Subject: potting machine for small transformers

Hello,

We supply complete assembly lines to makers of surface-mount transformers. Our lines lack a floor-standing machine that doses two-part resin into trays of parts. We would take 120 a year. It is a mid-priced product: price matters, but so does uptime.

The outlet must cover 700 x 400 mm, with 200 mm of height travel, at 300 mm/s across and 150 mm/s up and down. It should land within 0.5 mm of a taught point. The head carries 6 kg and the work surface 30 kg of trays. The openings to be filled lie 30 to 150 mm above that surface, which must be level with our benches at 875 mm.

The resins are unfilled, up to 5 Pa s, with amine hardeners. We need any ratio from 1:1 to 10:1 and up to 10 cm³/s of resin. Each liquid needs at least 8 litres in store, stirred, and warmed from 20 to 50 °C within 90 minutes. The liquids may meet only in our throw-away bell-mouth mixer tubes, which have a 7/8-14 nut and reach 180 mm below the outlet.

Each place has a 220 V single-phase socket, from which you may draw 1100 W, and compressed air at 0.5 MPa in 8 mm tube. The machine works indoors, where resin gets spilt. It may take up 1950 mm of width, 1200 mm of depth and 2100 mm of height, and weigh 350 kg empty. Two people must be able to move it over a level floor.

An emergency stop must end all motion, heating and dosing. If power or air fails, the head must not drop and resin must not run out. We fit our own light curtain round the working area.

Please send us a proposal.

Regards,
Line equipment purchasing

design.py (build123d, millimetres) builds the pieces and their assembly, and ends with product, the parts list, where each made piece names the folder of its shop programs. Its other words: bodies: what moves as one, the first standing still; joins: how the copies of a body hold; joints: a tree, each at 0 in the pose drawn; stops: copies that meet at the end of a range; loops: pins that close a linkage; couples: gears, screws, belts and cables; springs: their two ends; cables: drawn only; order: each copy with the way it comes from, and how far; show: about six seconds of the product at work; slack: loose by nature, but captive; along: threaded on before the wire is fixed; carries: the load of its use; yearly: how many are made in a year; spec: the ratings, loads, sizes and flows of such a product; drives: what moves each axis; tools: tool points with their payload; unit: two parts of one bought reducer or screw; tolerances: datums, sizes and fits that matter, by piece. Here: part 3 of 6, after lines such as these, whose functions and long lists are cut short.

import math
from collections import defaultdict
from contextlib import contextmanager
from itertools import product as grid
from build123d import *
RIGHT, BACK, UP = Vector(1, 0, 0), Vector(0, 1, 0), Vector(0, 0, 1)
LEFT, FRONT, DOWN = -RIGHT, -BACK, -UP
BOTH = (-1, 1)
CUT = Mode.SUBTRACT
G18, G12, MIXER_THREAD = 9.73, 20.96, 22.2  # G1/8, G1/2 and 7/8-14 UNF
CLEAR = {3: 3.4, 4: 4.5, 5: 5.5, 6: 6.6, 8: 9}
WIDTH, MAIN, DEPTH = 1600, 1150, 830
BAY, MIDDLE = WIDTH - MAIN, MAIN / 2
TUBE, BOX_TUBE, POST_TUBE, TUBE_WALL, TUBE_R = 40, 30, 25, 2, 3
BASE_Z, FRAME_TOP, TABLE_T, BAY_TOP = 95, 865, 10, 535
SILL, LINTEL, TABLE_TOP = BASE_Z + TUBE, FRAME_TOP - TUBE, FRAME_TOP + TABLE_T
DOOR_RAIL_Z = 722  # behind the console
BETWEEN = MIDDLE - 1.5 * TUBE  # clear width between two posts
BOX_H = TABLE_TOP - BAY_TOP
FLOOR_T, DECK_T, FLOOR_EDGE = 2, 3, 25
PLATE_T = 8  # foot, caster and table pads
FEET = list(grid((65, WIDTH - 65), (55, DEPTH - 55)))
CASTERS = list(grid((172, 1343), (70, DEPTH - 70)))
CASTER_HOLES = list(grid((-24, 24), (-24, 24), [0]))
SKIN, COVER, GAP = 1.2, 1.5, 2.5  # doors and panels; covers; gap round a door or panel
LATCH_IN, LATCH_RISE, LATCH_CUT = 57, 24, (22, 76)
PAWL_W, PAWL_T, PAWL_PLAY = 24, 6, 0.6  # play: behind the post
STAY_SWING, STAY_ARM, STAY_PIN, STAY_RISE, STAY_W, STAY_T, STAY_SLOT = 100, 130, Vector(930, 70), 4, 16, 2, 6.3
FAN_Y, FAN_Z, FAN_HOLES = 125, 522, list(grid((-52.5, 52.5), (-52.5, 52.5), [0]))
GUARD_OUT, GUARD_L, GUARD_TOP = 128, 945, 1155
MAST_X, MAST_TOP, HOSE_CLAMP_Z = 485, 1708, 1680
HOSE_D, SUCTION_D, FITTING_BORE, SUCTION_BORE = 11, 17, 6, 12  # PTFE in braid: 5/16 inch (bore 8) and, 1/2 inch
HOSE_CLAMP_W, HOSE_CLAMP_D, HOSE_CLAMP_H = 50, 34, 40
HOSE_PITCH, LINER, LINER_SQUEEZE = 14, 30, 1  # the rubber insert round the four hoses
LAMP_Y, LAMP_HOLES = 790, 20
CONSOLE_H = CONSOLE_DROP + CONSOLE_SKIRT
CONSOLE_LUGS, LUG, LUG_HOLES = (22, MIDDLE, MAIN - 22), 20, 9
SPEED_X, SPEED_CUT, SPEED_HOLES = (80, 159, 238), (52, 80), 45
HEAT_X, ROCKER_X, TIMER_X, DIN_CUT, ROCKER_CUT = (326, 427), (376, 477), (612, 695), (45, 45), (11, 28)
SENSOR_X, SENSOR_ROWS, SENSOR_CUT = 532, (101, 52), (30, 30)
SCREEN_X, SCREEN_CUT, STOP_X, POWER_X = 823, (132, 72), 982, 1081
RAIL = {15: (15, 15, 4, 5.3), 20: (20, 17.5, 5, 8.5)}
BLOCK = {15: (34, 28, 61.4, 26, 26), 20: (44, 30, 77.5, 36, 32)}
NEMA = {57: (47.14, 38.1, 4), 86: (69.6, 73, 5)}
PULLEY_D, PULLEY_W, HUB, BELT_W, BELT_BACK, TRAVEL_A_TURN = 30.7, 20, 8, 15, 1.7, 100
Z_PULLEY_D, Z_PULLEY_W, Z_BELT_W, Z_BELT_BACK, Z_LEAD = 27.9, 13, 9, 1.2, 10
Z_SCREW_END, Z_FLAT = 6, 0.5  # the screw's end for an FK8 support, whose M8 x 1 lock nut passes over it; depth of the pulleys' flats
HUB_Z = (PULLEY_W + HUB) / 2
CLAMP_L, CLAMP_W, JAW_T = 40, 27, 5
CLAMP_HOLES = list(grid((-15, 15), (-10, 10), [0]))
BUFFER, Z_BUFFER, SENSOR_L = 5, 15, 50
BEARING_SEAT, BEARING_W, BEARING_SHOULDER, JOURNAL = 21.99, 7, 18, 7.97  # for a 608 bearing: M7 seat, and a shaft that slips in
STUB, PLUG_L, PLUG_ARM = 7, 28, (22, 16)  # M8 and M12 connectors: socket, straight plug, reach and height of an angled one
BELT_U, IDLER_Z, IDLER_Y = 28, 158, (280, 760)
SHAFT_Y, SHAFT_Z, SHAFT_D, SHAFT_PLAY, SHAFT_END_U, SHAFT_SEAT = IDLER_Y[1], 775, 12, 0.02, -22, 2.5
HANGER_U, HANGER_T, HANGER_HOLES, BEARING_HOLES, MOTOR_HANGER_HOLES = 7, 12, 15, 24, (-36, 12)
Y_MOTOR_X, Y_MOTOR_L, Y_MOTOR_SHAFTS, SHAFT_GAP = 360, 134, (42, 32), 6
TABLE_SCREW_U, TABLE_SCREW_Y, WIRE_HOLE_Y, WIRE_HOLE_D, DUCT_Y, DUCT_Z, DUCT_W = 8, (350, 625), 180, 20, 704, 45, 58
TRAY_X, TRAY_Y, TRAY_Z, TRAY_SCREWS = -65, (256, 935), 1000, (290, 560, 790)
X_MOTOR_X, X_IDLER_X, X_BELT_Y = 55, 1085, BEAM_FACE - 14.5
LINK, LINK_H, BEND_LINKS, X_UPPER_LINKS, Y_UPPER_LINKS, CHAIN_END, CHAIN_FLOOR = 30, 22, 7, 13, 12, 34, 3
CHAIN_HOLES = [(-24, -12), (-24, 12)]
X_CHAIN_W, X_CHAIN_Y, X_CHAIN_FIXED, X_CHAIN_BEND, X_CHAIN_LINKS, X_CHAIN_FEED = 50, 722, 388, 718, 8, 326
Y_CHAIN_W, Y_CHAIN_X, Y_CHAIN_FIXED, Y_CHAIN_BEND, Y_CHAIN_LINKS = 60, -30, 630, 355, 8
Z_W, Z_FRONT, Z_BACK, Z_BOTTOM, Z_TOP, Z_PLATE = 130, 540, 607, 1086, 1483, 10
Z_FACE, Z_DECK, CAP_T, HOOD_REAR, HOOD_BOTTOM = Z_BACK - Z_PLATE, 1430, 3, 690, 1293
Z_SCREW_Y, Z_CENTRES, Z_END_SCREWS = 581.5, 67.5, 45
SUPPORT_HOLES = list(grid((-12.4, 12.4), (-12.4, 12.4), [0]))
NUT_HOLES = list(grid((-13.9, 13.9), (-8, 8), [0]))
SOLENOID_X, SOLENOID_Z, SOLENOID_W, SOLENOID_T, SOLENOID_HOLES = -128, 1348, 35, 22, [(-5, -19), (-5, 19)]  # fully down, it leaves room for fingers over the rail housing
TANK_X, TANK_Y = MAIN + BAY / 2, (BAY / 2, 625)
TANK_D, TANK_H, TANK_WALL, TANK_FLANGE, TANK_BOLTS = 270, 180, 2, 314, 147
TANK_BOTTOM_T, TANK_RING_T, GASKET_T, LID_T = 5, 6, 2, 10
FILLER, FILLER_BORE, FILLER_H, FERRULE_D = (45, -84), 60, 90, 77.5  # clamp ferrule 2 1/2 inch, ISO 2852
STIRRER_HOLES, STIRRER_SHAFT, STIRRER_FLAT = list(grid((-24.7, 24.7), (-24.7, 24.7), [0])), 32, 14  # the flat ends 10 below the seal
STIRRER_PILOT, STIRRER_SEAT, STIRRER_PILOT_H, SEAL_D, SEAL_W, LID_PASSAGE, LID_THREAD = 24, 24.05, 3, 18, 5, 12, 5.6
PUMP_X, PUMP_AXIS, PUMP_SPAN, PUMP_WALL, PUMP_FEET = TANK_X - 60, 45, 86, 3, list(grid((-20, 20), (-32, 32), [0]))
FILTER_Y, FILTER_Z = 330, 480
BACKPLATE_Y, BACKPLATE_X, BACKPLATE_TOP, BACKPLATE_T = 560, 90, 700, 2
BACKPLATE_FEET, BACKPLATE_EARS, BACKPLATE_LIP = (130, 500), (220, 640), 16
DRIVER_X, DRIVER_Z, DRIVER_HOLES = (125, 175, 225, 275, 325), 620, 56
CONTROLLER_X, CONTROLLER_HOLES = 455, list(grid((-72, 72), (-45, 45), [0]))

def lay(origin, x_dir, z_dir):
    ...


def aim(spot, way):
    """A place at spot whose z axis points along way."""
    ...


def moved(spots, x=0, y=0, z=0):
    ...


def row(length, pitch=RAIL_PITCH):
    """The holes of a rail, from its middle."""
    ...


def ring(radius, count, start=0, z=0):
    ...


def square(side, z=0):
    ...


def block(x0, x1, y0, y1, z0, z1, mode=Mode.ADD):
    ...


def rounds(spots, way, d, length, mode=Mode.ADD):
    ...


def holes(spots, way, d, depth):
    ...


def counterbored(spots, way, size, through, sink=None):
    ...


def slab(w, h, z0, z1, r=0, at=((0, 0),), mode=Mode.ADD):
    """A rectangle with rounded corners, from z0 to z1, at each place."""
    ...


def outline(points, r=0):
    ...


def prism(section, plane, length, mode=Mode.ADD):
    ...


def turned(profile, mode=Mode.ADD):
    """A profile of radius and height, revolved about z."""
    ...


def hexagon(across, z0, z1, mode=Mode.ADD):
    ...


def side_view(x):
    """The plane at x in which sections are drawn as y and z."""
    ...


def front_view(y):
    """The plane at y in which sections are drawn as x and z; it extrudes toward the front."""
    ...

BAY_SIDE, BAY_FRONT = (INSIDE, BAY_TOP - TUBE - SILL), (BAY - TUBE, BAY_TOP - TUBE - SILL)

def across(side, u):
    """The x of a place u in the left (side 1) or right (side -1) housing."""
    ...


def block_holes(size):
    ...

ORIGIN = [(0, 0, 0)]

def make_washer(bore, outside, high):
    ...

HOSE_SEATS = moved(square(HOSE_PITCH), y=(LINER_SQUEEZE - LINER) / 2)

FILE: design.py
def make_hose_liner():
    """Its collars hold it in the clamp, and its flared mouths keep the braid off the metal"""
    with BuildPart() as part:
        half, end, deep = HOSE_CLAMP_H / 2, HOSE_CLAMP_H / 2 + 4, LINER - LINER_SQUEEZE
        block(-LINER / 2, LINER / 2, -deep - 0.3, 0.3, -half, half)
        for s in BOTH:
            block(-LINER / 2 - 2, LINER / 2 + 2, -deep - 2, 2, s * half, s * end)
            with Locations(*[aim(spot, DOWN * s) for spot in moved(HOSE_SEATS, z=s * end)]):
                Cone(HOSE_D / 2 + 1, HOSE_D / 2, 4, align=(Align.CENTER, Align.CENTER, Align.MIN), mode=CUT)
        holes(moved(HOSE_SEATS, z=-end), UP, HOSE_D, 2 * end)
    return part.part


def socket(place, size):
    """The threaded half of an M8 or M12 connector, with its key; the contacts are left off"""
    with Locations(place):
        with Locations((0, 0, (STUB - 1) / 2)):
            Cylinder(size / 2, STUB + 1)
        with Locations((0, 0, STUB - 2)):
            Cylinder(size / 2 - 1.2, 4, mode=CUT)
        with Locations((size / 2 - 1.4, 0, STUB - 2)):
            Box(1.2, 1.2, 4)


def make_lead_plug(size, angled):
    """Its nut screws onto a socket that stands on z = 0; the lead of an angled one leaves along +x."""
    with BuildPart() as part:
        nut, body, (reach, high) = size / 2 + 1.5, size / 2 + 1, PLUG_ARM
        top = high + body if angled else PLUG_L
        turned([(size / 2, 1), (nut, 1), (nut, 10), (body, 10), (body, top - 2), (body - 1.5, top), (0, top), (0, STUB), (size / 2, STUB)])
        if angled:
            rounds([(0, 0, high)], RIGHT, size - 1, reach)
    return part.part


def make_edge_guard(w, h, r, t):
    """A channel strip laid round a window in a sheet that lies from z = 0 to -t."""
    with BuildPart() as part:
        slab(w, h, -t, 0, r)
        for z in (0, -t - 1):
            slab(w + 2.4, h + 2.4, z, z + 1, r + 1.2)
        slab(w - 1.6, h - 1.6, -t - 1, 1, r - 0.8, mode=CUT)
    return part.part


CLIP_EYE = (13, 0, 7.5)


def make_cable_clip():
    with BuildPart() as part:
        block(-5, CLIP_EYE[0], -5, 5, 0, 1.5)
        rounds(moved([CLIP_EYE], y=-5), BACK, 14, 10)
        holes(moved([CLIP_EYE], y=-5), BACK, 11, 10)
        holes(ORIGIN, UP, CLEAR[3], 1.5)
    return part.part


# ---------------------------------------------------------------- feet, casters and door furniture

FOOT_STEM, CASTER_T, WHEEL = (30, 125), 3, (-18, 0, 34.5)
PAD_Z = BASE_Z - PLATE_T


def make_foot():
    with BuildPart() as part:
        turned([(0, 0), (38, 0), (40, 2), (40, 11), (36, 16), (14, 23), (11, FOOT_STEM[0]), (8, FOOT_STEM[0]), (8, FOOT_STEM[1]), (0, FOOT_STEM[1])])
        hexagon(22, 24, 36)
    return part.part


def make_mast_cap():
    with BuildPart() as part:
        slab(TUBE, TUBE, 0, 4, TUBE_R)
        slab(TUBE - 2 * TUBE_WALL, TUBE - 2 * TUBE_WALL, -12, 0, TUBE_R - TUBE_WALL)
        slab(30, 30, -12, 0, 1, mode=CUT)
    return part.part


def make_caster_fork():
    with BuildPart() as part:
        slab(64, 64, PAD_Z - CASTER_T, PAD_Z, 6)
        holes(moved(CASTER_HOLES, z=PAD_Z), DOWN, CLEAR[6], CASTER_T)
        rounds([(0, 0, PAD_Z - CASTER_T)], DOWN, 44, 13)
        cheek = outline([(-16, 73), (16, 73), (-10, 26), (-28, 26)], 4)
        for y in (17, -14.5):
            prism(cheek, front_view(y), 2.5)
        rounds(moved([WHEEL], y=-19), BACK, 10, 38)
    return part.part


def make_caster_wheel():
    with BuildPart() as part:
        rounds(moved([WHEEL], y=-13), BACK, 65, 26)
        fillet(part.edges().filter_by(GeomType.CIRCLE), 5)
        for y, way in ((-13, BACK), (13, FRONT)):
            holes(moved([WHEEL], y=y), way, 44, 3)
        holes(moved([WHEEL], y=-13), BACK, 10.1, 26)
    return part.part


def make_clip(w, h, t):
    """Pushed over a panel instrument from behind, against a sheet t thick."""
    with BuildPart() as part:
        slab(w + 8, h + 8, -t - 8, -t, 2)
        slab(w, h, -t - 8, -t, mode=CUT)
    return part.part


def make_gauge_clip():
    with BuildPart() as part:
        turned([(20, -SKIN), (24, -SKIN), (24, -SKIN - 8), (20, -SKIN - 8)])
    return part.part


def make_latch_case():
    with BuildPart() as part:
        slab(30, 90, 0, 4, 12)
        chamfer(part.edges().group_by(Axis.Z)[-1], 1.5)
        slab(*LATCH_CUT, -20, 0)
        holes([(0, LATCH_RISE, 4)], DOWN, 12.1, 24)
    return part.part


def spindle(reach):
    """Ends in a square for the pawl, tapped M4."""
    shoulder = -reach - PAWL_PLAY
    rounds([(0, 0, 4)], DOWN, 12, 4 - shoulder)
    slab(8, 8, shoulder - PAWL_T, shoulder)
    holes([(0, 0, shoulder - PAWL_T)], UP, 4, 10)


def make_latch_handle():
    with BuildPart() as part:
        slab(17, 66, 4, 8, 8, [(0, -LATCH_RISE)])
        chamfer(part.edges().group_by(Axis.Z)[-1], 1.5)
        keyhole = (0, -LATCH_RISE - 17, 8)
        holes([keyhole], DOWN, 10, 0.5)
        slab(1.6, 6, 5, 8, at=[keyhole], mode=CUT)
        spindle(TUBE)
    return part.part


def make_lock_case():
    with BuildPart() as part:
        turned([(6.05, -20), (9.5, -20), (9.5, 0), (12, 0), (12, 2), (10, 4), (6.05, 4)])
    return part.part


def make_lock_plug():
    """With its key, and the spare key that hangs from it."""
    with BuildPart() as part:
        spindle(BOX_TUBE)
        prism(outline([(-4, 4), (4, 4), (4, 10), (11, 14), (11, 30), (-11, 30), (-11, 14), (-4, 10)], 1.5), side_view(-1), 2)
        spare = [(-8, 17), (-8, 33), (-26, 33), (-30, 28), (-54, 28), (-54, 22), (-30, 22), (-26, 17)]
        prism(outline(spare, 1.5), side_view(1), 2)
    return part.part


def make_regulator():
    with BuildPart() as part:
        slab(42, 42, -46, -SKIN, 5)
        rounds([(0, 0, -SKIN)], UP, 30, 10 + SKIN)
    return part.part


def make_regulator_knob():
    with BuildPart() as part:
        turned([(0, 10), (14, 10), (14, 20), (12.5, 36), (10.5, 38), (0, 38)])
        holes(ring(14.5, 12, z=20), UP, 3.5, 18)
    return part.part


def make_gauge():
    with BuildPart() as part:
        turned([(0, -30), (20, -30), (20, 0), (24, 0), (24, 3), (22, 6), (18.5, 6), (18.5, 3), (19.5, 3), (19.5, 2), (0, 2)])
    return part.part


def ticks(centre, radius, length):
    """A scale of eleven, engraved over three quarters of a turn."""
    with Locations(*[Pos(centre) * Rot(0, 0, 27 * k - 45) * Pos(radius, 0) for k in range(11)]):
        Box(length, 0.8, 0.6, mode=CUT)


def make_gauge_dial():
    with BuildPart() as part:
        rounds([(0, 0, 2)], UP, 39, 1)
        ticks((0, 0, 3), 16.5, 3)
        prism(outline([(3, 5), (5, 3), (-11, -11)]), Plane.XY.offset(3), 1)
    return part.part


# ---------------------------------------------------------------- controls: z outward from the sheet

INSTRUMENT_DEPTH, SPEED_DEPTH, SHALLOW, BUTTON_DEPTH, KNOB_UP = 60, 66, 32, 34, 17


def bezel(face, high, cut, depth, r=2):
    slab(*face, 0, high, r)
    slab(*cut, -depth, 0)


def make_speed_controller():
    with BuildPart() as part:
        bezel((60, 100), 4, SPEED_CUT, SPEED_DEPTH, 5)
        slab(54, 82, 4, 7, 2)
        ticks((0, KNOB_UP, 7), 16, 4)
        slab(18, 22, 4, 7, at=[(0, -17)], mode=CUT)
        prism(outline([(-26, 4), (-8, 4), (-8, 10), (-17, 7), (-26, 6)]), side_view(-7), 14)
        holes([(0, s * SPEED_HOLES, 0) for s in BOTH], UP, CLEAR[3], 4)
    return part.part


def make_speed_knob():
    with BuildPart() as part:
        turned([(0, 7), (10.5, 7), (10.5, 10), (8, 11), (7, 22), (0, 22)])
    return part.part


def make_instrument():
    with BuildPart() as part:
        bezel((48, 48), 8, DIN_CUT, INSTRUMENT_DEPTH)
        slab(7, 6, 8, 9, 1.5, [(x, -16) for x in (-15, -5, 5, 15)])
    return part.part


def make_window(w, h, z, up=0):
    """The display of an instrument."""
    with BuildPart() as part:
        slab(w, h, z, z + 0.6, 1, [(0, up)])
    return part.part


def make_pressure_switch():
    with BuildPart() as part:
        bezel((36, 36), 7, SENSOR_CUT, SHALLOW)
        slab(6, 4, 7, 8, 1, [(x, -11) for x in (-8, 0, 8)])
    return part.part


def make_touch_screen():
    with BuildPart() as part:
        bezel((145, 85), 6, SCREEN_CUT, SHALLOW, 4)
        slab(127, 73, 5.4, 6, 2, mode=CUT)
        slab(110, 64, 4.4, 6, 1, mode=CUT)
    return part.part


def make_switch_case(cut):
    with BuildPart() as part:
        bezel((cut[0] + 5, cut[1] + 5), 2.5, cut, SHALLOW, 1)
    return part.part


def make_rocker(cut):
    w, h = cut[0] - 1, cut[1] - 4
    with BuildPart() as part:
        prism(outline([(-h / 2, 2.5), (h / 2, 2.5), (h / 2, 8), (0, 5), (-h / 2, 4)]), side_view(-w / 2), w)
    return part.part


def make_square_button():
    with BuildPart() as part:
        slab(22, 26, 0, 9, 1.5)
        slab(16.4, 18.4, 5, 9, mode=CUT)
        rounds(ORIGIN, DOWN, 16, BUTTON_DEPTH)
    return part.part


def make_square_cap():
    with BuildPart() as part:
        slab(16, 18, 5, 11, 1)
    return part.part


def make_blank():
    with BuildPart() as part:
        turned([(0, -10), (8, -10), (8, 0), (9.5, 0), (9, 1), (0, 1)])
    return part.part


def make_round_button():
    with BuildPart() as part:
        turned([(0, -BUTTON_DEPTH), (11, -BUTTON_DEPTH), (11, 0), (14.5, 0), (14.5, 7), (13, 10), (10.7, 10), (10.7, 5), (0, 5)])
    return part.part


def make_round_cap():
    with BuildPart() as part:
        turned([(0, 5), (10.5, 5), (10.5, 10), (9, 11), (0, 11)])
    return part.part


def make_mushroom():
    with BuildPart() as part:
        turned([(0, 5), (10.5, 5), (10.5, 17), (18, 17), (18, 24), (15, 28), (8, 30), (0, 30)])
    return part.part


SHROUD_T = 2


def make_shroud():
    with BuildPart() as part:
        turned([(11.2, 0), (33, 0), (35, 35), (32, 35), (30, SHROUD_T), (11.2, SHROUD_T)])
        notch = outline([(-9, 12), (9, 12), (17, 40), (-17, 40)], 5)
        for angle in (100, -10):
            prism(notch, Plane(Rot(0, 0, angle) * side_view(20).location), 20, CUT)
    return part.part


PENDANT_Y = (-43, -5.5)


def make_pendant():
    """Its shoulders, at z = 0, rest on the holder."""
    with BuildPart() as part:
        half = [(32, -100), (36, -88), (36, 0), (42, 0), (42, 102)]
        prism(outline(half + [(-x, z) for x, z in reversed(half)]), front_view(PENDANT_Y[1]), PENDANT_Y[1] - PENDANT_Y[0])
        fillet(part.edges().filter_by(Axis.Y).group_by(Axis.Z)[-1], 10)
    return part.part


def make_pendant_keys():
    with BuildPart() as part:
        with BuildSketch(front_view(PENDANT_Y[0])):
            with Locations((0, -40)):
                with GridLocations(14, 15, 4, 7):
                    RectangleRounded(11, 11, 2)
        extrude(amount=1.5)
        block(-26, 26, PENDANT_Y[0] - 0.2, PENDANT_Y[0], -90, 10)
    return part.part


def make_pendant_screen():
    with BuildPart() as part:
        block(-31, 31, PENDANT_Y[0] - 0.6, PENDANT_Y[0], 38, 88)
    return part.part


def make_pendant_bumper():
    with BuildPart() as part:
        prism(outline([(-30, 102), (30, 102), (20, 121), (-20, 121)], 3), front_view(-12), 22)
        block(-13, 13, PENDANT_Y[0], 0, 107, 115, CUT)
    return part.part


def make_pendant_plug():
    with BuildPart() as part:
        prism(outline([(-17, -100), (17, -100), (15, -118), (5, -130), (-5, -130), (-15, -118)]), front_view(-16), 16)
    return part.part


LAMP_TIER, LAMP_BODY = 43, 150


def make_lamp_base():
    with BuildPart() as part:
        turned([(0, 0), (27.5, 0), (27.5, 14), (25, 17), (11, 19), (11, 84), (24, 97), (25, 99), (25, LAMP_BODY), (0, LAMP_BODY)])
        rounds([(0, 13, 58)], FRONT, 38, 26)
        holes([(0, -13, 58)], BACK, 12, 3)
        counterbored([(0, s * LAMP_HOLES, 19) for s in BOTH], DOWN, 4, 19, 11)
    return part.part


def make_lamp_tier():
    with BuildPart() as part:
        turned([(0, 0), (24, 0), (25, 1), (25, LAMP_TIER - 1), (24, LAMP_TIER), (0, LAMP_TIER)])
    return part.part


def make_lamp_cap():
    with BuildPart() as part:
        turned([(0, 0), (25, 0), (25, 3), (22, 5), (0, 5)])
    return part.part


FAN_T = 38


def make_fan():
    with BuildPart() as part:
        slab(120, 120, -FAN_T, 0, 6)
        holes(ORIGIN, DOWN, 114, FAN_T)
        holes(FAN_HOLES, DOWN, 4, FAN_T)
        rounds([(0, 0, -FAN_T)], UP, 46, 8)
        slab(116, 6, -FAN_T, 3 - FAN_T)
        slab(6, 116, -FAN_T, 3 - FAN_T)
    return part.part


def make_impeller():
    with BuildPart() as part:
        rounds([(0, 0, -2)], DOWN, 46, FAN_T - 10)
        with Locations(*[Rot(0, 0, 360 * k / 7) * Pos(36, 0, -16) * Rot(40, 0, 0) for k in range(7)]):
            Box(36, 26, 1.2)
    return part.part


def make_fan_guard():
    with BuildPart() as part:
        with BuildSketch():
            for r in range(56, 10, -8):
                Circle(r + 1)
                Circle(r - 1, mode=CUT)
            for angle in (45, -45):
                Rectangle(148, 2, rotation=angle)
            with Locations(*FAN_HOLES):
                Circle(4.5)
                Circle(CLEAR[4] / 2, mode=CUT)
        extrude(amount=2)
    return part.part


def make_plug():
    """Its cord enters at the top."""
    with BuildPart() as part:
        turned([(0, 0), (6, 0), (8, -18), (17, -28), (17, -46), (0, -46)])
        slab(1.5, 6.4, -62, -46, at=ring(8, 3, 90))
    return part.part


def make_air_inlet():
    with BuildPart() as part:
        turned([(3, -16), (6.5, -16), (6.5, -10), (8, -10), (8, 5), (7, 5), (7, 18), (4, 18), (4, 5), (3, 5)])
        hexagon(19, 0, 5)
        holes(ORIGIN, UP, 6, 5)
    return part.part


# ---------------------------------------------------------------- guides, motors and transmissions

def rail_section(size, play=0):
    w, h = RAIL[size][0] / 2 + play, RAIL[size][1]
    half = [(w, 0), (w, 0.35 * h), (w - 2, 0.5 * h), (w - 2, 0.6 * h), (w, 0.75 * h), (w, h + play)]
    return outline(half + [(-y, z) for y, z in reversed(half)])


def make_rail(size, length):
    _, high, screw, sink = RAIL[size]
    with BuildPart() as part:
        prism(rail_section(size), side_view(-length / 2), length)
        counterbored([(x, 0, high) for x in row(length)], DOWN, screw, high, sink)
    return part.part


def block_threads(size):
    return [(x, y, BLOCK[size][1]) for x, y in block_holes(size)], DOWN, RAIL[size][2], RAIL[size][2] + 1


def make_guide_block(size):
    wide, high, length = BLOCK[size][:3]
    with BuildPart() as part:
        slab(length, wide - 1, 4.5, high - 0.7, 1.5)
        slab(length - 22, wide, 4.5, high)
        prism(rail_section(size, 0.05), side_view(-length / 2), length, CUT)
        holes(*block_threads(size))
    return part.part


SHAFT_IN = 20  # of a motor's shaft, what is drawn inside its case
X_MOTOR_L, Z_MOTOR_L, BRAKE_L, GEARBOX_L, ENCODER_L = 76, 56, 40, 60, 16
X_MOTOR_SHAFT, Z_MOTOR_SHAFT = 45, 21
# Sockets for the motor's lead (M12) and for its encoder's or brake's (M8); x is the way that an angled plug's lead leaves
Y_SOCKETS = {12: aim((0, -43, 34 - Y_MOTOR_L), FRONT), 8: aim((0, -43, 10 - Y_MOTOR_L), FRONT)}
X_SOCKETS = {size: lay((-28.5, y, -X_MOTOR_L - ENCODER_L / 2), way, LEFT) for size, y, way in ((12, -8, FRONT), (8, 14, DOWN))}
Z_SOCKETS = {12: lay((-28.5, 10, 7 - Z_MOTOR_L), BACK, LEFT), 8: lay((-28, 0, -Z_MOTOR_L - 24), BACK + UP, LEFT)}
PUMP_SOCKET = aim((0, -28.5, -GEARBOX_L - X_MOTOR_L / 2), FRONT)


def motor_threads(size):
    return square(NEMA[size][0]), DOWN, NEMA[size][2], 9


def stepper(size, front, length):
    """Front end bell and stator, from z = -front back."""
    corner, rear = size / 10, -front - length
    half = [(size / 2, corner - size / 2), (size / 2, size / 2 - corner), (size / 2 - corner, size / 2), (corner - size / 2, size / 2)]
    prism(outline(half + [(-x, -y) for x, y in half]), Plane.XY.offset(rear), length)
    slab(size, size, -front - 10, -front, size / 14)


def motor_face(size, shaft, sockets=None):
    for thread, place in (sockets or {}).items():
        socket(place, thread)
    rounds(ORIGIN, UP, NEMA[size][1], 1.6)
    holes([(0, 0, 1.6)], DOWN, shaft + 0.1, SHAFT_IN + 1.6)
    holes(*motor_threads(size))


def make_y_motor():
    with BuildPart() as part:
        stepper(86, 0, Y_MOTOR_L)
        motor_face(86, 14, Y_SOCKETS)
        holes(ORIGIN, DOWN, 14.1, Y_MOTOR_L)
    return part.part


def make_y_motor_shaft():
    with BuildPart() as part:
        rounds([(0, 0, Y_MOTOR_SHAFTS[0])], DOWN, 14, Y_MOTOR_L + sum(Y_MOTOR_SHAFTS))
        chamfer(part.edges().filter_by(GeomType.CIRCLE), 0.5)
    return part.part


def make_x_motor():
    with BuildPart() as part:
        stepper(57, 0, X_MOTOR_L)
        slab(57, 57, -X_MOTOR_L - ENCODER_L, -X_MOTOR_L, 4)
        motor_face(57, 8, X_SOCKETS)
    return part.part


def make_z_motor():
    with BuildPart() as part:
        stepper(57, 0, Z_MOTOR_L)
        rounds([(0, 0, -Z_MOTOR_L)], DOWN, 56, BRAKE_L)
        motor_face(57, 8, Z_SOCKETS)
    return part.part


def make_pump_motor():
    with BuildPart() as part:
        slab(60, 60, -12, 0, 4)
        rounds(ORIGIN, DOWN, 58, GEARBOX_L)
        stepper(57, GEARBOX_L, X_MOTOR_L)
        motor_face(57, 12, {12: PUMP_SOCKET})
    return part.part


def make_motor_shaft(d, length, flat):
    """With a flat of that length at its end for the set screw, toward +x."""
    with BuildPart() as part:
        turned([(0, -SHAFT_IN), (d / 2, -SHAFT_IN), (d / 2, length - 0.5), (d / 2 - 0.5, length), (0, length)])
        block(d / 2 - 0.5, d, -d, d, length - flat, length, CUT)
    return part.part

def make_x_motor_shaft():
    """The flat lies under the pulley's hub; the end is round, for the outer bearing."""
    with BuildPart() as part:
        r, end, neck = JOURNAL / 2, X_MOTOR_SHAFT, X_MOTOR_SHAFT - BEARING_W - 4
        turned([(0, -SHAFT_IN), (4, -SHAFT_IN), (4, neck), (r, neck), (r, end - 0.5), (r - 0.5, end), (0, end)])
        block(3.5, 8, -8, 8, 3, 15, CUT)
    return part.part


HUB_D, SET_L = 26, 6


def flanged_wheel(d, wide, bore):
    r, w, rim = d / 2, wide / 2, d / 2 + 2.1
    turned([(bore / 2, -w), (rim, -w), (rim, 1.5 - w), (r, 1.5 - w), (r, w - 1.5), (rim, w - 1.5), (rim, w), (bore / 2, w)])


def toothed_wheel(bore):
    flanged_wheel(PULLEY_D, PULLEY_W, bore)
    holes(ring(PULLEY_D / 2 - 0.5, 20, 9, 1.5 - PULLEY_W / 2), UP, 3.1, PULLEY_W - 3)


def make_pulley(bore):
    with BuildPart() as part:
        toothed_wheel(bore)
        rounds([(0, 0, PULLEY_W / 2)], UP, HUB_D, HUB)
        holes([(0, 0, 0)], UP, bore, PULLEY_W)
        holes([(0, 0, HUB_Z)], RIGHT, 4, HUB_D / 2)
    return part.part


def make_z_pulley(bore):
    with BuildPart() as part:
        flanged_wheel(Z_PULLEY_D, Z_PULLEY_W, bore)
        holes(ring(Z_PULLEY_D / 2 - 0.3, 30, 6, 1.5 - Z_PULLEY_W / 2), UP, 1.8, Z_PULLEY_W - 3)
        holes(ORIGIN, RIGHT, 4, Z_PULLEY_D / 2)
    return part.part


def make_idler():
    with BuildPart() as part:
        toothed_wheel(13.1)
    return part.part


def make_idler_sleeve():
    with BuildPart() as part:
        rounds([(0, 0, -PULLEY_W / 2 - 1)], UP, 13, PULLEY_W + 2)
        holes([(0, 0, -PULLEY_W / 2 - 1)], UP, 8.1, PULLEY_W + 2)
    return part.part


def belt(wheels, plane, d, back, wide):
    """Its back alone is drawn, round wheels that lie in the plane"""
    def hull(r):
        if len(wheels) > 2:
            return offset(outline(wheels), r, mode=Mode.PRIVATE)
        with BuildSketch() as loop:
            SlotCenterPoint((Vector(wheels[0]) + Vector(wheels[1])) / 2, wheels[1], 2 * r)
        return loop.sketch

    outer, inner = hull(d / 2 + back), hull(d / 2)
    with BuildPart() as part:
        prism(outer, plane.offset(-wide / 2), wide)
        prism(inner, plane.offset(-wide / 2), wide, CUT)
    return part.part


def make_y_belt():
    """An open length whose ends meet in the clamp, like the X belt, but drawn closed"""
    wheels = [(IDLER_Y[0], TABLE_TOP + IDLER_Z), (SHAFT_Y, SHAFT_Z), (IDLER_Y[1], TABLE_TOP + IDLER_Z)]
    return belt(wheels, Plane.YZ, PULLEY_D, BELT_BACK, BELT_W)


def make_x_belt():
    return belt([(X_MOTOR_X, 0), (X_IDLER_X, 0)], Plane.XZ, PULLEY_D, BELT_BACK, BELT_W)


def make_z_belt():
    return belt([(0, Z_SCREW_Y), (0, Z_SCREW_Y + Z_CENTRES)], Plane.XY, Z_PULLEY_D, Z_BELT_BACK, Z_BELT_W)


def make_belt_jaw():
    with BuildPart() as part:
        slab(CLAMP_L, CLAMP_W, -JAW_T, 0)
        holes([(x, -CLAMP_W / 2, -0.5) for x in row(CLAMP_L + 15, 5)], BACK, 3.1, CLAMP_W)
        holes(CLAMP_HOLES, DOWN, CLEAR[3], JAW_T)
    return part.part


FLANGE_T, COLLAR_Z = 6, 17


def make_flange_bearing():
    with BuildPart() as part:
        prism(outline([(0, -39), (22, 0), (0, 39), (-22, 0)], 7), Plane.XY, FLANGE_T)
        rounds(ORIGIN, UP, 34, 13)
        holes(ORIGIN, UP, 19.1, 13)
        holes([(0, s * BEARING_HOLES, 0) for s in BOTH], UP, 7, FLANGE_T)
    return part.part


def make_bearing_collar():
    with BuildPart() as part:
        turned([(6, 1), (9.5, 1), (9.5, 13), (11, 13), (11, 21), (6, 21)])
        holes([(0, 0, COLLAR_Z)], RIGHT, 4, 11)
    return part.part


SUPPORT_Z, SUPPORT_T, LOCK_NUT_T = Z_DECK - 4, 9, 4.5
Z_PULLEY_Z = Z_DECK + Z_PLATE + SUPPORT_T + 5 + Z_PULLEY_W / 2
Z_BEARING_Z = Z_BOTTOM + Z_PLATE - BEARING_W


def make_ball_screw():
    """Drawn plain, without its ball track"""
    with BuildPart() as part:
        foot, top, journal = Z_BEARING_Z + 8, Z_PULLEY_Z + Z_PULLEY_W / 2 + 1, JOURNAL / 2  # it slips into the 608, with its shoulder 1 clear
        neck, end = Z_PULLEY_Z - Z_PULLEY_W / 2, Z_SCREW_END / 2
        turned([(0, Z_BEARING_Z), (3.5, Z_BEARING_Z), (journal, Z_BEARING_Z + 0.5), (journal, foot), (6, foot),
                (6, SUPPORT_Z), (4, SUPPORT_Z), (4, neck), (end, neck), (end, top - 0.5), (end - 0.5, top), (0, top)])
        block(end - Z_FLAT, 5, -4, 4, top - Z_PULLEY_W, top, CUT)
    return part.part


def make_ball_nut():
    with BuildPart() as part:
        rounds(ORIGIN, UP, 40, 10)
        slab(40, 10, 0, 10, at=[(0, -20), (0, 20)], mode=CUT)
        rounds(ORIGIN, DOWN, 24, 30)
        holes([(0, 0, 10)], DOWN, 12.1, 40)
        holes(NUT_HOLES, UP, CLEAR[4], 10)
    return part.part


def make_screw_support():
    with BuildPart() as part:
        slab(35, 35, 0, SUPPORT_T, 5)
        rounds(ORIGIN, DOWN, 28, Z_DECK + Z_PLATE - SUPPORT_Z)
        holes([(0, 0, SUPPORT_T)], DOWN, 12.1, 30)
        holes(SUPPORT_HOLES, UP, CLEAR[3], SUPPORT_T)
    return part.part


def make_support_nut():
    """The support's inner rings and its lock nut."""
    with BuildPart() as part:
        rounds([(0, 0, SUPPORT_T)], DOWN, 12, SUPPORT_T + Z_DECK + Z_PLATE - SUPPORT_Z)
        slab(14, 14, SUPPORT_T, SUPPORT_T + LOCK_NUT_T, 2)
        holes([(0, 0, SUPPORT_T + LOCK_NUT_T)], DOWN, 8, 30)
    return part.part


HOME_SOCKET = lay((0, 0, STUB - SENSOR_L), RIGHT, DOWN)


def make_home_switch():
    """Its face is at z = 0, and its far end is the socket."""
    with BuildPart() as part:
        turned([(0, 0), (3.6, 0), (4, -0.4), (4, STUB - SENSOR_L), (0, STUB - SENSOR_L)])
        socket(HOME_SOCKET, 8)
    return part.part


def chain(pivots, wide, floor_z):
    """Links between the pivots, drawn as x and z, and an end bracket that reaches from the first pivot toward -x."""
    links = [((a + b) / 2, math.degrees(math.atan2((b - a).Y, (b - a).X))) for a, b in zip(pivots, pivots[1:])]
    places = [Location(middle, angle) for middle, angle in links]
    with BuildSketch() as outer:
        with Locations(*places[::2]):
            SlotCenterToCenter(LINK, LINK_H - 0.4)
    with BuildSketch() as inner:
        with Locations(*places):
            SlotCenterToCenter(LINK, LINK_H - 1)
        with Locations(pivots[0] + LEFT * 8):
            Rectangle(16, LINK_H - 1)
    with BuildSketch() as bars:
        with Locations(*[place * Pos(0, s * (LINK_H - 2.5) / 2) for place in places for s in BOTH]):
            Rectangle(14, 2.5)
    with BuildPart() as part:
        for s in BOTH:
            prism(outer.sketch, front_view(s * (wide / 2 - 1) + 1), 2)
            prism(inner.sketch, front_view(s * (wide / 2 - 3) + 1), 2)
            holes([(p.X, s * wide / 2, p.Y) for p in pivots], FRONT * s, 7, 1.5)
        prism(bars.sketch, front_view(wide / 2 - 2.5), wide - 5)
        block(pivots[0].X - CHAIN_END, pivots[0].X - 4, 2.5 - wide / 2, wide / 2 - 2.5, floor_z, floor_z + CHAIN_FLOOR)
        holes([(pivots[0].X + along, y, floor_z) for along, y in CHAIN_HOLES], UP, CLEAR[3], CHAIN_FLOOR)
    return part.part


def lying_run(count, wide):
    return chain([Vector(k * LINK, LINK_H / 2) for k in range(count + 1)], wide, 0)


def carried_run(count, wide, floor_z):
    """Upper run and bend, drawn stiff."""
    pivots = [Vector(k * LINK, LINK_H / 2) for k in range(count + 1)]
    for k in range(1, BEND_LINKS):
        pivots.append(pivots[-1] + Vector(LINK, 0).rotate(Axis.Z, -180 * k / BEND_LINKS))
    return chain(pivots, wide, floor_z)


def make_x_chain_lower_run():
    return lying_run(X_CHAIN_LINKS, X_CHAIN_W)


def make_x_chain_upper_run():
    return carried_run(X_UPPER_LINKS, X_CHAIN_W, 0)


def make_y_chain_lower_run():
    return lying_run(Y_CHAIN_LINKS, Y_CHAIN_W)


def make_y_chain_upper_run():
    return carried_run(Y_UPPER_LINKS, Y_CHAIN_W, LINK_H - CHAIN_FLOOR)


# ---------------------------------------------------------------- liquids and air: a fitting's thread points to -z

HOSE_END_L, ELBOW_Z, ELBOW_L, PIPE_THREAD, SUCTION_THREAD = 60, 20, 46, 5.5, 11


def make_hose_end():
    with BuildPart() as part:
        turned([(0, -PIPE_THREAD), (G18 / 2, -PIPE_THREAD), (G18 / 2, 0), (5.5, 0), (5.5, 32), (6.8, 32), (6.8, HOSE_END_L), (0, HOSE_END_L)])
        hexagon(14, 0, 7)
        hexagon(15, 13, 27)
        holes([(0, 0, -PIPE_THREAD)], UP, FITTING_BORE, PIPE_THREAD + HOSE_END_L)
    return part.part


def make_suction_hose_end():
    with BuildPart() as part:
        turned([(0, -SUCTION_THREAD), (G12 / 2, -SUCTION_THREAD), (G12 / 2, 0), (9, 0), (9, 32), (10.5, 32), (10.5, HOSE_END_L), (0, HOSE_END_L)])
        hexagon(27, 0, 8)
        hexagon(24, 13, 29)
        holes([(0, 0, -SUCTION_THREAD)], UP, SUCTION_BORE, SUCTION_THREAD + HOSE_END_L)
    return part.part


def make_hose_elbow():
    """The hose leaves along +x."""
    with BuildPart() as part:
        rounds(ORIGIN, DOWN, G18, PIPE_THREAD)
        hexagon(14, 0, 7)
        rounds(ORIGIN, UP, 11, ELBOW_Z)
        slab(14, 14, ELBOW_Z - 7, ELBOW_Z + 7, 4)
        rounds([(0, 0, ELBOW_Z)], RIGHT, 11, ELBOW_L)
        rounds([(10, 0, ELBOW_Z)], RIGHT, 16, 11)
        rounds([(25, 0, ELBOW_Z)], RIGHT, 13.6, ELBOW_L - 25)
        holes([(0, 0, -PIPE_THREAD)], UP, FITTING_BORE, PIPE_THREAD + ELBOW_Z + 4)
        holes([(0, 0, ELBOW_Z)], RIGHT, FITTING_BORE - 0.2, ELBOW_L)
    return part.part


AIR_ELBOW = {5: (4, 8, 9, 13), G18: (PIPE_THREAD, 12, 14, 17)}  # thread length, body, height and reach of the branch


def make_air_elbow(thread):
    """The tube leaves along +x."""
    length, body, high, reach = AIR_ELBOW[thread]
    with BuildPart() as part:
        rounds(ORIGIN, DOWN, thread, length)
        hexagon(body, 0, 4)
        rounds(ORIGIN, UP, body - 1, high + body / 2)
        rounds([(0, 0, high)], RIGHT, body - 2, reach)
        rounds([(body / 2 + 1, 0, high)], RIGHT, body, reach - body / 2 - 2)
        holes([(0, 0, -length)], UP, body / 3, length + high + body / 4)
        holes([(0, 0, high)], RIGHT, body / 4, reach)
    return part.part


SOLENOID_H, COIL_H, OUTPUTS, EXHAUSTS = 50, 40, (-9, 9), (-17, 17)
SOLENOID_PORTS = [([(-SOLENOID_W / 2, 0, z) for z in OUTPUTS], RIGHT, G18, 7), ([(SOLENOID_W / 2, 0, z) for z in (0, *EXHAUSTS)], LEFT, G18, 7)]


def make_solenoid_valve():
    with BuildPart() as part:
        slab(SOLENOID_W, SOLENOID_T, -SOLENOID_H / 2, SOLENOID_H / 2, 1)
        for ports in SOLENOID_PORTS:
            holes(*ports)
        holes([(x, -SOLENOID_T / 2, z) for x, z in SOLENOID_HOLES], BACK, CLEAR[3], SOLENOID_T)
    return part.part


def make_solenoid_coil():
    with BuildPart() as part:
        foot = SOLENOID_H / 2
        slab(30, SOLENOID_T, foot, foot + 28, 3)
        rounds([(2, 0, foot)], UP, 14, 34)
    return part.part


def make_coil_plug():
    with BuildPart() as part:
        slab(12, 20, SOLENOID_H / 2 + 10, SOLENOID_H / 2 + COIL_H, 2, [(-21, 0)])
    return part.part


def make_silencer():
    with BuildPart() as part:
        turned([(0, -PIPE_THREAD), (G18 / 2, -PIPE_THREAD), (G18 / 2, 0), (7.5, 0), (7.5, 23), (6, 25), (0, 25)])
    return part.part


FILTER_HOLES = [(-14, 30, 0), (14, 30, 0)]


def make_air_filter():
    """Its bracket lies on z = 0, its bowl hangs toward -y."""
    with BuildPart() as part:
        slab(44, 50, 0, 2, 3, [(0, 14)])
        block(-20, 20, -14, 14, 2, 44)
        rounds([(0, -14, 24)], FRONT, 34, 70)
        rounds([(0, -84, 24)], FRONT, 10, 12)
        holes(FILTER_HOLES, UP, CLEAR[4], 2)
    return part.part


GEARHEAD_L, STIRRER_L = 40, 107
STIRRER_SOCKET, STIRRER_EARTH = aim((-30, 0, -75), LEFT), lay((-30, 12, -18), BACK, LEFT)


def make_stirrer_motor():
    with BuildPart() as part:
        slab(60, 60, -GEARHEAD_L, 0, 3)
        rounds(ORIGIN, DOWN, 60, STIRRER_L)
        holes(STIRRER_HOLES, DOWN, CLEAR[4], GEARHEAD_L)
        rounds(ORIGIN, UP, STIRRER_PILOT, STIRRER_PILOT_H)
        holes([(0, 0, STIRRER_PILOT_H)], DOWN, 8.1, SHAFT_IN + STIRRER_PILOT_H)
        holes([STIRRER_EARTH.position], RIGHT, 4, 7)
        with Locations(*[STIRRER_EARTH * Pos(s * 3.6, 11, 2) for s in BOTH]):
            Box(2, 6, 4)  # two ribs keep the earth lug from twisting
        socket(STIRRER_SOCKET, 12)
    return part.part


FERRULE_RIM, FERRULE_CONE, FILL_GASKET_T = 2.8, 2, 1.6  # a flange's rim and its tapered back
BEAD_D, BEAD_W, BEAD_H = 70.5, 2.4, 1.2  # the gasket's bead lies in a groove of each flange


def bead(low, high, mode=Mode.ADD):
    with BuildSketch(Plane.XY.offset(low)) as band:
        Circle((BEAD_D + BEAD_W) / 2)
        Circle((BEAD_D - BEAD_W) / 2, mode=CUT)
    extrude(band.sketch, amount=high - low, mode=mode)


def make_fill_neck():
    with BuildPart() as part:
        bore, rim = FILLER_BORE / 2, FERRULE_D / 2
        turned([(bore, 0), (bore + 4, 0), (bore + 4, FILLER_H - FERRULE_RIM - FERRULE_CONE), (rim, FILLER_H - FERRULE_RIM), (rim, FILLER_H), (bore, FILLER_H)])
        bead(FILLER_H - BEAD_H, FILLER_H, CUT)
    return part.part


def make_fill_gasket():
    with BuildPart() as part:
        add(make_washer(FILLER_BORE, FERRULE_D, FILL_GASKET_T))
        bead(-BEAD_H, FILL_GASKET_T + BEAD_H)
    return part.part


def make_fill_cap():
    with BuildPart() as part:
        neck, rim, top = FILLER_BORE / 2 + 4, FERRULE_D / 2, FERRULE_RIM + FERRULE_CONE
        turned([(0, 0), (rim, 0), (rim, FERRULE_RIM), (neck, top), (neck, top + 2), (0, top + 2)])
        bead(0, BEAD_H, CUT)
    return part.part


def make_fill_clamp(side):
    """A half of the hinged clamp, whose groove wedges cap and neck onto their gasket at z = 0; one half carries the wing nut"""
    with BuildPart() as part:
        neck, rim, land = FILLER_BORE / 2 + 4, FERRULE_D / 2, FILL_GASKET_T / 2 + FERRULE_RIM
        lip = (rim + neck) / 2
        half = [(rim + 6, 7), (lip, 7), (lip, land + FERRULE_CONE / 2), (rim, land), (rim + 1, land)]
        turned(half + [(r, -z) for r, z in reversed(half)])
        block(-9, 9, -rim - 20, -rim - 3, -6, 6)
        block(-7, 7, rim + 3, rim + 12, -6, 6)
        rounds([(9, -rim - 13, 0)], RIGHT, 11, 22)
        block(22, 36, -rim - 15.5, -rim - 10.5, -15, 15)
        split(bisect_by=Plane.YZ, keep=Keep.TOP if side > 0 else Keep.BOTTOM)
    return part.part


BACK_VALVE_L = 40


def make_back_pressure_valve():
    """It passes from its socket to its thread; ball and spring stay undrawn."""
    with BuildPart() as part:
        rounds(ORIGIN, DOWN, G18, PIPE_THREAD)
        hexagon(17, 0, BACK_VALVE_L)
        holes([(0, 0, -PIPE_THREAD)], UP, FITTING_BORE, BACK_VALVE_L)
        holes([(0, 0, BACK_VALVE_L)], DOWN, G18, 7)
    return part.part


def make_vent_valve():
    """Its sleeve is pushed up to shut off the air and vent the tank; the vent passages inside stay undrawn"""
    with BuildPart() as part:
        add(make_back_pressure_valve())
        turned([(8, 9), (12, 9), (13, 12), (12, 19), (13, 26), (12, 29), (8, 29)])
    return part.part


RETURN_VALVE_L, PILOT_PORT = 36, (0, 34, 18)


def make_return_valve():
    """Open at rest; the air that lifts the needles shuts it. Its piston and seat stay undrawn"""
    with BuildPart() as part:
        rounds(ORIGIN, DOWN, G18, PIPE_THREAD)
        slab(20, 20, 0, RETURN_VALVE_L, 2)
        rounds([PILOT_PORT], FRONT, 24, PILOT_PORT[1] - 10)
        holes([(0, 0, -PIPE_THREAD)], UP, FITTING_BORE, RETURN_VALVE_L)
        holes([(0, 0, RETURN_VALVE_L)], DOWN, G18, 7)
        holes([PILOT_PORT], FRONT, 5, 6)
    return part.part


PRESSURE_SOCKET = Pos(0, 0, 45)


def make_pressure_sensor():
    with BuildPart() as part:
        rounds(ORIGIN, DOWN, G18, PIPE_THREAD)
        hexagon(19, 0, 8)
        rounds(ORIGIN, UP, 18, PRESSURE_SOCKET.position.Z)
        socket(PRESSURE_SOCKET, 8)
    return part.part


def make_safety_valve():
    with BuildPart() as part:
        turned([(0, -PIPE_THREAD), (G18 / 2, -PIPE_THREAD), (G18 / 2, 0), (6, 0), (6, 28), (2, 28), (2, 33), (5, 33), (5, 36), (0, 36)])
        hexagon(14, 0, 7)
        holes([(0, -6, 14)], BACK, 3, 12)
    return part.part


LEVEL_SOCKET = aim((0, 0, -LID_T - 4), DOWN)


def make_level_switch():
    """Screwed into the lid from inside."""
    with BuildPart() as part:
        rounds(ORIGIN, DOWN, G18, LID_T + 4)
        socket(LEVEL_SOCKET, 8)
        hexagon(14, 0, 5)
        turned([(0, 0), (4, 0), (4, 125), (11, 125), (14, 130), (14, 148), (11, 153), (4, 153), (4, 160), (0, 160)])
    return part.part


HEATER_Z, HEATER_H = 25, 80


def make_heater():
    with BuildPart() as part:
        rounds(ORIGIN, UP, TANK_D + 4, HEATER_H)
        block(-TANK_D / 2 - 14, -TANK_D / 2, -20, 20, 20, 60)
        holes(ORIGIN, UP, TANK_D, HEATER_H)
    return part.part


BALL_VALVE_L = 56


def make_ball_valve():
    with BuildPart() as part:
        rounds(ORIGIN, DOWN, G12, 13)
        hexagon(26, 0, 10)
        hexagon(26, BALL_VALVE_L - 12, BALL_VALVE_L)
        rounds([(0, 0, 10)], UP, 31, BALL_VALVE_L - 22)
        rounds([(0, 0, 27)], RIGHT, 14, 24)
        holes([(0, 0, -13)], UP, 15, BALL_VALVE_L + 13)
        holes([(0, 0, BALL_VALVE_L)], DOWN, G12, SUCTION_THREAD + 3)
    return part.part


def make_valve_lever():
    with BuildPart() as part:
        prism(outline([(-8, 19), (8, 19), (6, 100), (-6, 100)], 4), side_view(24), 3)
    return part.part


PUMP_L, PUMP_HALF = 52, 32
PUMP_PORT = PUMP_L / 2
PUMP_PORTS = [([(0, PUMP_HALF, -PUMP_PORT)], FRONT, G12, SUCTION_THREAD + 3), *[([(s * PUMP_HALF, 0, -PUMP_PORT)], LEFT * s, G18, 7) for s in BOTH]]


def make_pump():
    """Inlet toward +y, outlet toward -x, and the outlet's gauge port toward +x."""
    with BuildPart() as part:
        slab(2 * PUMP_HALF, 2 * PUMP_HALF, -PUMP_L, 0, 5)
        rounds(square(46, -PUMP_L), DOWN, 10, 6)
        motor_face(57, 12)
        for spots, way, size, depth in PUMP_PORTS:
            holes(spots, way, size, depth)
    return part.part


COUPLING_D, COUPLING_L, COUPLING_SCREWS = 30, 50, (-19, 19)


def make_coupling():
    with BuildPart() as part:
        rounds([(0, 0, -COUPLING_L / 2)], UP, COUPLING_D, COUPLING_L)
        holes([(0, 0, -COUPLING_L / 2)], UP, 12, COUPLING_L)
        holes([(0, 0, z) for z in COUPLING_SCREWS], RIGHT, 4, COUPLING_D / 2)
    return part.part


def make_clamp_coupling():
    """Slit along one side; the bore for the motor looks toward +z. Its own screws are left off"""
    with BuildPart() as part:
        rounds([(0, 0, -COUPLING_L / 2)], UP, COUPLING_D, COUPLING_L)
        holes(ORIGIN, UP, 14, COUPLING_L / 2)
        holes(ORIGIN, DOWN, SHAFT_D, COUPLING_L / 2)
        block(0, COUPLING_D / 2, -0.75, 0.75, -COUPLING_L / 2, COUPLING_L / 2, CUT)
        for z in (-19, -8, 8, 19):
            holes([(10.5, 5, z)], BACK, 7.5, 12)
            holes([(10.5, 5, z)], FRONT, 4, 18)
    return part.part


# ---------------------------------------------------------------- electrics: x to the right, y up, z out from the backplate

DIN_W, DIN_H, DRIVER_H, CONTROLLER_H = 35, 7.5, 100, 80
DIN_GEAR = {  # rail, x, width, height, depth
    "PLC": ("upper", 320, 100, 90, 75), "Safety relay": ("upper", 390, 22.5, 100, 110), "Heater relay": ("upper", 420, 22.5, 90, 100),
    "Terminal block": ("upper", 500, 70, 60, 62), "Breaker": ("lower", 150, 36, 86, 72), "Mains filter": ("lower", 205, 45, 90, 70),
    "Contactor": ("lower", 270, 45, 80, 86), "Logic supply": ("lower", 345, 40, 125, 113), "Drive supply": ("lower", 440, 85, 125, 128),
    "Earth block": ("lower", 507, 40, 60, 62)}
METAL_CASED, TERMINAL_H = ("Mains filter", "Logic supply", "Drive supply"), 8  # these have an insulated terminal strip above and below


def make_din_rail(length):
    with BuildPart() as part:
        half = [(13.5, 0), (13.5, DIN_H - 1), (DIN_W / 2, DIN_H - 1), (DIN_W / 2, DIN_H), (12.5, DIN_H), (12.5, 1)]
        prism(outline(half + [(-y, z) for y, z in reversed(half)]), side_view(-length / 2), length)
        holes([(s * (length / 2 - 15), 0, 0) for s in BOTH], UP, CLEAR[4], 1)
    return part.part


def make_terminal_strip(name):
    w, h, _ = DIN_GEAR[name][2:]
    with BuildPart() as part:
        block(1 - w / 2, w / 2 - 1, h / 2 - TERMINAL_H, h / 2, 12, 54)
    return part.part


def make_din_gear(name):
    w, h, depth = DIN_GEAR[name][2:]
    h -= 2 * TERMINAL_H * (name in METAL_CASED)
    with BuildPart() as part:
        slab(w, h, 3, depth - 8, 1)
        slab(w, h / 2, depth - 8, depth, 1)
        slab(w, DIN_W, 3, DIN_H, mode=CUT)
        count = int(w // 9)
        holes([((k - (count - 1) / 2) * 9, s * (h / 2 - 8), depth - 8) for k in range(count) for s in BOTH], DOWN, 5, 4)
    return part.part


def make_driver():
    with BuildPart() as part:
        slab(34, 2 * DRIVER_HOLES + 10, 0, 3, 2)
        slab(34, DRIVER_H, 3, 76, 1)
        slab(2, DRIVER_H, 10, 76, at=[(x, 0) for x in (9, 13)], mode=CUT)
        holes([(0, s * DRIVER_HOLES, 0) for s in BOTH], UP, CLEAR[4], 3)
    return part.part


def make_controller():
    with BuildPart() as part:
        slab(160, 100, 0, 3, 3)
        slab(150, CONTROLLER_H, 3, 60, 2)
        holes(CONTROLLER_HOLES, UP, CLEAR[4], 3)
    return part.part


# ---------------------------------------------------------------- where each copy goes, in the order of assembly
# Screws on the gantry, set screws and the needles' threads go in with medium thread-locker; pipe threads with sealant.

PLACES, BODIES, JOINS = defaultdict(list), defaultdict(list, frame=[]), []
ORDER = []
open_steps, open_bodies = [ORDER], ["frame"]
HERE = Location()


def xyz(vector):
    return [round(value, 4) for value in Vector(vector)]


def at(place, spot):
    return (place * Pos(spot)).position


def along(place, way):
    return at(place, way) - place.position


@contextmanager
def on(body):
    open_bodies.append(body)
    yield
    open_bodies.pop()


@contextmanager
def group(name, way, travel):
    """What is put inside is built on the bench, and then comes from way."""
    open_steps.append([])
    yield
    steps = open_steps.pop()
    open_steps[-1].append({"group": name, "steps": steps})
    step(["@" + name], way, travel)


def copy(piece, place, body=None):
    PLACES[piece].append(place)
    name = f"{piece}-{len(PLACES[piece])}"
    BODIES[body or open_bodies[-1]].append(name)
    return name


def step(copies, way, travel=60):
    """way: where they come from, or how they are laid in place; travel: how far, or that and further moves."""
    if isinstance(way, str):
        how = {"in_place": way}
    elif isinstance(travel, tuple):
        how = {"path": [xyz(move) for move in (way * travel[0], *travel[1:])]}
    else:
        how = {"from": xyz(way), "travel": travel}
    open_steps[-1].append({"put": copies, **how})
    return copies


def put(piece, place, way, travel=60, body=None):
    return step([copy(piece, place, body)], way, travel)[0]


def put_all(piece, places, way, travel=60):
    return step([copy(piece, place) for place in places], way, travel)


def put_unit(pieces, place, way, travel=60, moving=None):
    """The parts of one bought unit; the last belongs to the body moving, if one is named."""
    return step([copy(piece, place) for piece in pieces[:-1]] + [copy(pieces[-1], place, moving)], way, travel)


def screws(kind, size, length, spots, way, place=HERE, travel=None):
    """Their heads bear at the spots and face along way."""
    return put_all(f"{kind} screw M{size}x{length}", [place * aim(spot, way) for spot in spots], along(place, way), travel or length + 2)


def set_screw(place, radius, length=SET_L):
    """Its point bears on a shaft along z, at radius toward +x."""
    return screws("Set", 4, length, [(radius + length, 0, 0)], RIGHT, place)


def join(how, piece, *others):
    JOINS.extend([piece, other, how] for other in others)
    return piece


def weld(piece, place, way, *others, travel=60):
    return join("weld", put(piece, place, way, travel), *others)


def clinch_nuts(sheet, size, spots, way, place=HERE):
    """They stand at the spots, on the sheet's face that looks along way."""
    join("press", sheet, *put_all(f"Clinch nut M{size}", [place * aim(spot, way) for spot in spots], along(place, way), 5))


def rivet_nut(host, size, place):
    join("crimp", host, put(f"Rivet nut M{size}", place, along(place, UP), 12))


def plug_in(place, size, angled=False):
    """Screws a lead's plug onto the socket at place, and gives the place where the lead leaves it."""
    put(f"{'Angled' if angled else 'Straight'} plug M{size}", place, along(place, UP), STUB + 1)
    return place * (aim((PLUG_ARM[0], 0, PLUG_ARM[1]), RIGHT) if angled else Pos(0, 0, PLUG_L))


earth_lugs, leads = {}, {}


def earth_point(name, place, sheet=None, t=0):
    """On bare metal: a lug over a serrated washer, on a stud pressed through a sheet, or under a screw."""
    out = along(place, UP)
    if sheet:
        join("press", sheet, put("Earth stud", place * Pos(0, 0, -t), -out, 14))
    put("Earth lock washer", place, out, 14)
    put("Earth lug", place * Pos(0, 0, 0.8), out, 14)
    if sheet:
        put("Nut M4", place * Pos(0, 0, 1.6), out, 14)
    else:
        screws("Cap", 4, 6, [(0, 0, 1.6)], UP, place)
    earth_lugs[name] = place * aim((0, 16, 3.3), BACK)


def upright(x, y, z):
    return lay((x, y, z), UP, BACK)


def crosswise(x, y, z):
    """For what is drawn as y and z."""
    return lay((x, y, z), BACK, RIGHT)


def tube_ring(place, w, h, pieces, way):
    corners = [(0, 0), (w, 0), (w, h), (0, h)]
    rails = [put(piece, place * Pos(*corner) * Rot(0, 0, 90 * k), way) for k, (piece, corner) in enumerate(zip(pieces, corners))]
    for rail, following in zip(rails, rails[1:] + rails[:len(rails) // 4]):
        join("weld", rail, following)
    return rails


def corner_tabs(place, opening, rails, depth=SKIN, corners=range(4)):
    """rails: the tubes below, to the right of, above and to the left of the opening."""
    w, h = opening
    for k in corners:
        corner = Pos((-w, w, w, -w)[k] / 2, (-h, -h, h, h)[k] / 2, -depth) * Rot(0, 0, 90 * k)
        weld("Tab", place * corner, along(place, UP), rails[k], rails[k - 1], travel=30)


# Frame
base = tube_ring(Pos(0, 0, BASE_Z), WIDTH, DEPTH, ("Base front rail", "Side rail", "Base rear rail", "Side rail"), UP)
for x in (MIDDLE + TUBE / 2, MAIN):
    weld("Cross rail", lay((x, TUBE, BASE_Z), BACK, UP), UP, base[0], base[2])
for x, y in FEET:
    plate = weld("Foot plate", Pos(x, y, PAD_Z), DOWN, base[0 if y < DEPTH / 2 else 2], base[1 if x > MIDDLE else 3])
    weld("Weld nut", Pos(x, y, BASE_Z), UP, plate)
for x, y in CASTERS:
    weld("Caster plate", Pos(x, y, PAD_Z), DOWN, base[0 if y < DEPTH / 2 else 2])
with group("floor", UP, 60):
    floor = weld("Floor", Pos(0, 0, SILL), UP, *base, "Cross rail-1", "Cross rail-2")
    nuts = [*[spot for y in TANK_Y for spot in moved(PUMP_FEET, PUMP_X, y, SILL)], *[(x, BACKPLATE_Y - BACKPLATE_LIP, SILL) for x in BACKPLATE_FEET]]
    clinch_nuts(floor, 5, [*nuts, STAY_PIN + UP * SILL], DOWN)
POST_X, POST_Y = (0, MIDDLE - TUBE / 2, MAIN - TUBE), (0, DEPTH - TUBE)
front_posts, rear_posts = [[weld("Post", upright(x, y, SILL), UP, rail) for x in POST_X] for y, rail in zip(POST_Y, base[::2])]
bay_posts = [weld("Bay post", upright(WIDTH - TUBE, y, SILL), UP, rail) for y, rail in zip(POST_Y, base[::2])]
with group("partition", UP, 750):
    partition = weld("Partition", crosswise(MIDDLE, 0, 0), UP, floor, front_posts[1], rear_posts[1])
    clinch_nuts(partition, 5, [(MIDDLE + FLOOR_T / 2, BACKPLATE_Y - BACKPLATE_LIP, z) for z in BACKPLATE_EARS], RIGHT)
    clinch_nuts(partition, 4, [(MIDDLE - FLOOR_T / 2, FILTER_Y + y, FILTER_Z + z) for y, z, _ in FILTER_HOLES], LEFT)
door_rails = [weld("Door rail", Pos(POST_X[k] + TUBE, 0, DOOR_RAIL_Z), FRONT, *front_posts[k:k + 2]) for k in (0, 1)]
bay_cross = weld("Cross rail", lay((MAIN, TUBE, BAY_TOP - TUBE), BACK, UP), RIGHT, front_posts[2], rear_posts[2])
bay = tube_ring(Pos(MAIN, 0, BAY_TOP - TUBE), BAY, DEPTH, ("Bay front rail", "Side rail", "Bay rear rail"), UP)
join("weld", bay[0], front_posts[2], bay_posts[0])
join("weld", bay[2], rear_posts[2], bay_posts[1])
weld("Deck", Pos(0, 0, BAY_TOP), UP, *bay, bay_cross)
top = tube_ring(Pos(0, 0, LINTEL), MAIN, DEPTH, ("Top rail", "Side rail") * 2, UP)
join("weld", top[0], *front_posts)
join("weld", top[2], *rear_posts)
for side, y in grid(BOTH, TABLE_SCREW_Y):
    weld("Table pad", Pos(across(side, TABLE_SCREW_U), y, FRAME_TOP) * Rot(0, 0, 90 - 90 * side), UP, top[2 + side])
for x, post in zip(CONSOLE_LUGS, front_posts):
    weld("Console lug", Pos(x, -LUG / 2, TABLE_TOP - COVER - LUG / 2), FRONT, top[0])
    weld("Console lug", Pos(x, -LUG / 2, TABLE_TOP - CONSOLE_H + COVER + LUG / 2), FRONT, post)

# Guard and mast
GUARD_IN, MAST_Y = TUBE - GUARD_OUT, GUARD_L - TUBE
arms = [weld(piece, Pos(GUARD_IN, y, LINTEL), LEFT, top[3]) for piece, y in zip(("Pendant arm", "Guard arm"), POST_Y)]
guard = tube_ring(crosswise(-GUARD_OUT, 0, LINTEL), GUARD_L, GUARD_TOP - LINTEL, ("Guard rail", "Guard post", "Lamp rail", "Guard post"), LEFT)
join("weld", guard[0], *arms)
mast_rails = [weld("Mast rail", Pos(GUARD_IN, MAST_Y, z), BACK, rail) for z, rail in zip((LINTEL, GUARD_TOP - TUBE), guard[::2])]
mast_arm = weld("Mast arm", lay((MAST_X + TUBE, DEPTH, LINTEL), BACK, UP), BACK, top[2])
mast = weld("Mast", lay((MAST_X + TUBE, MAST_Y, LINTEL), UP, LEFT), BACK, mast_arm, *mast_rails)
weld("Tray post", upright(TRAY_X - 3, TRAY_Y[1] - POST_TUBE, FRAME_TOP), BACK, mast_rails[0])

# Openings: their middles, with z outward
WALL_Z, BAY_Z, BOX_Z, DOOR_Z = (SILL + LINTEL) / 2, (SILL + BAY_TOP - TUBE) / 2, BAY_TOP + BOX_H / 2, (SILL + DOOR_RAIL_Z) / 2
OPENING_X, BAY_X = [x + TUBE + BETWEEN / 2 for x in POST_X[:2]], MAIN + BAY_FRONT[0] / 2
LEFT_FACE = lay((0, DEPTH / 2, WALL_Z), FRONT, LEFT)
VENT_FACE, REAR_FACE = [lay((x, DEPTH, WALL_Z), LEFT, BACK) for x in OPENING_X]
RIGHT_FACE = crosswise(MAIN - 3, DEPTH / 2, (BAY_TOP + LINTEL) / 2)  # set back, so that its screws clear the box
BAY_SIDE_FACE, BAY_REAR_FACE = crosswise(WIDTH, DEPTH / 2, BAY_Z), lay((BAY_X, DEPTH, BAY_Z), LEFT, BACK)
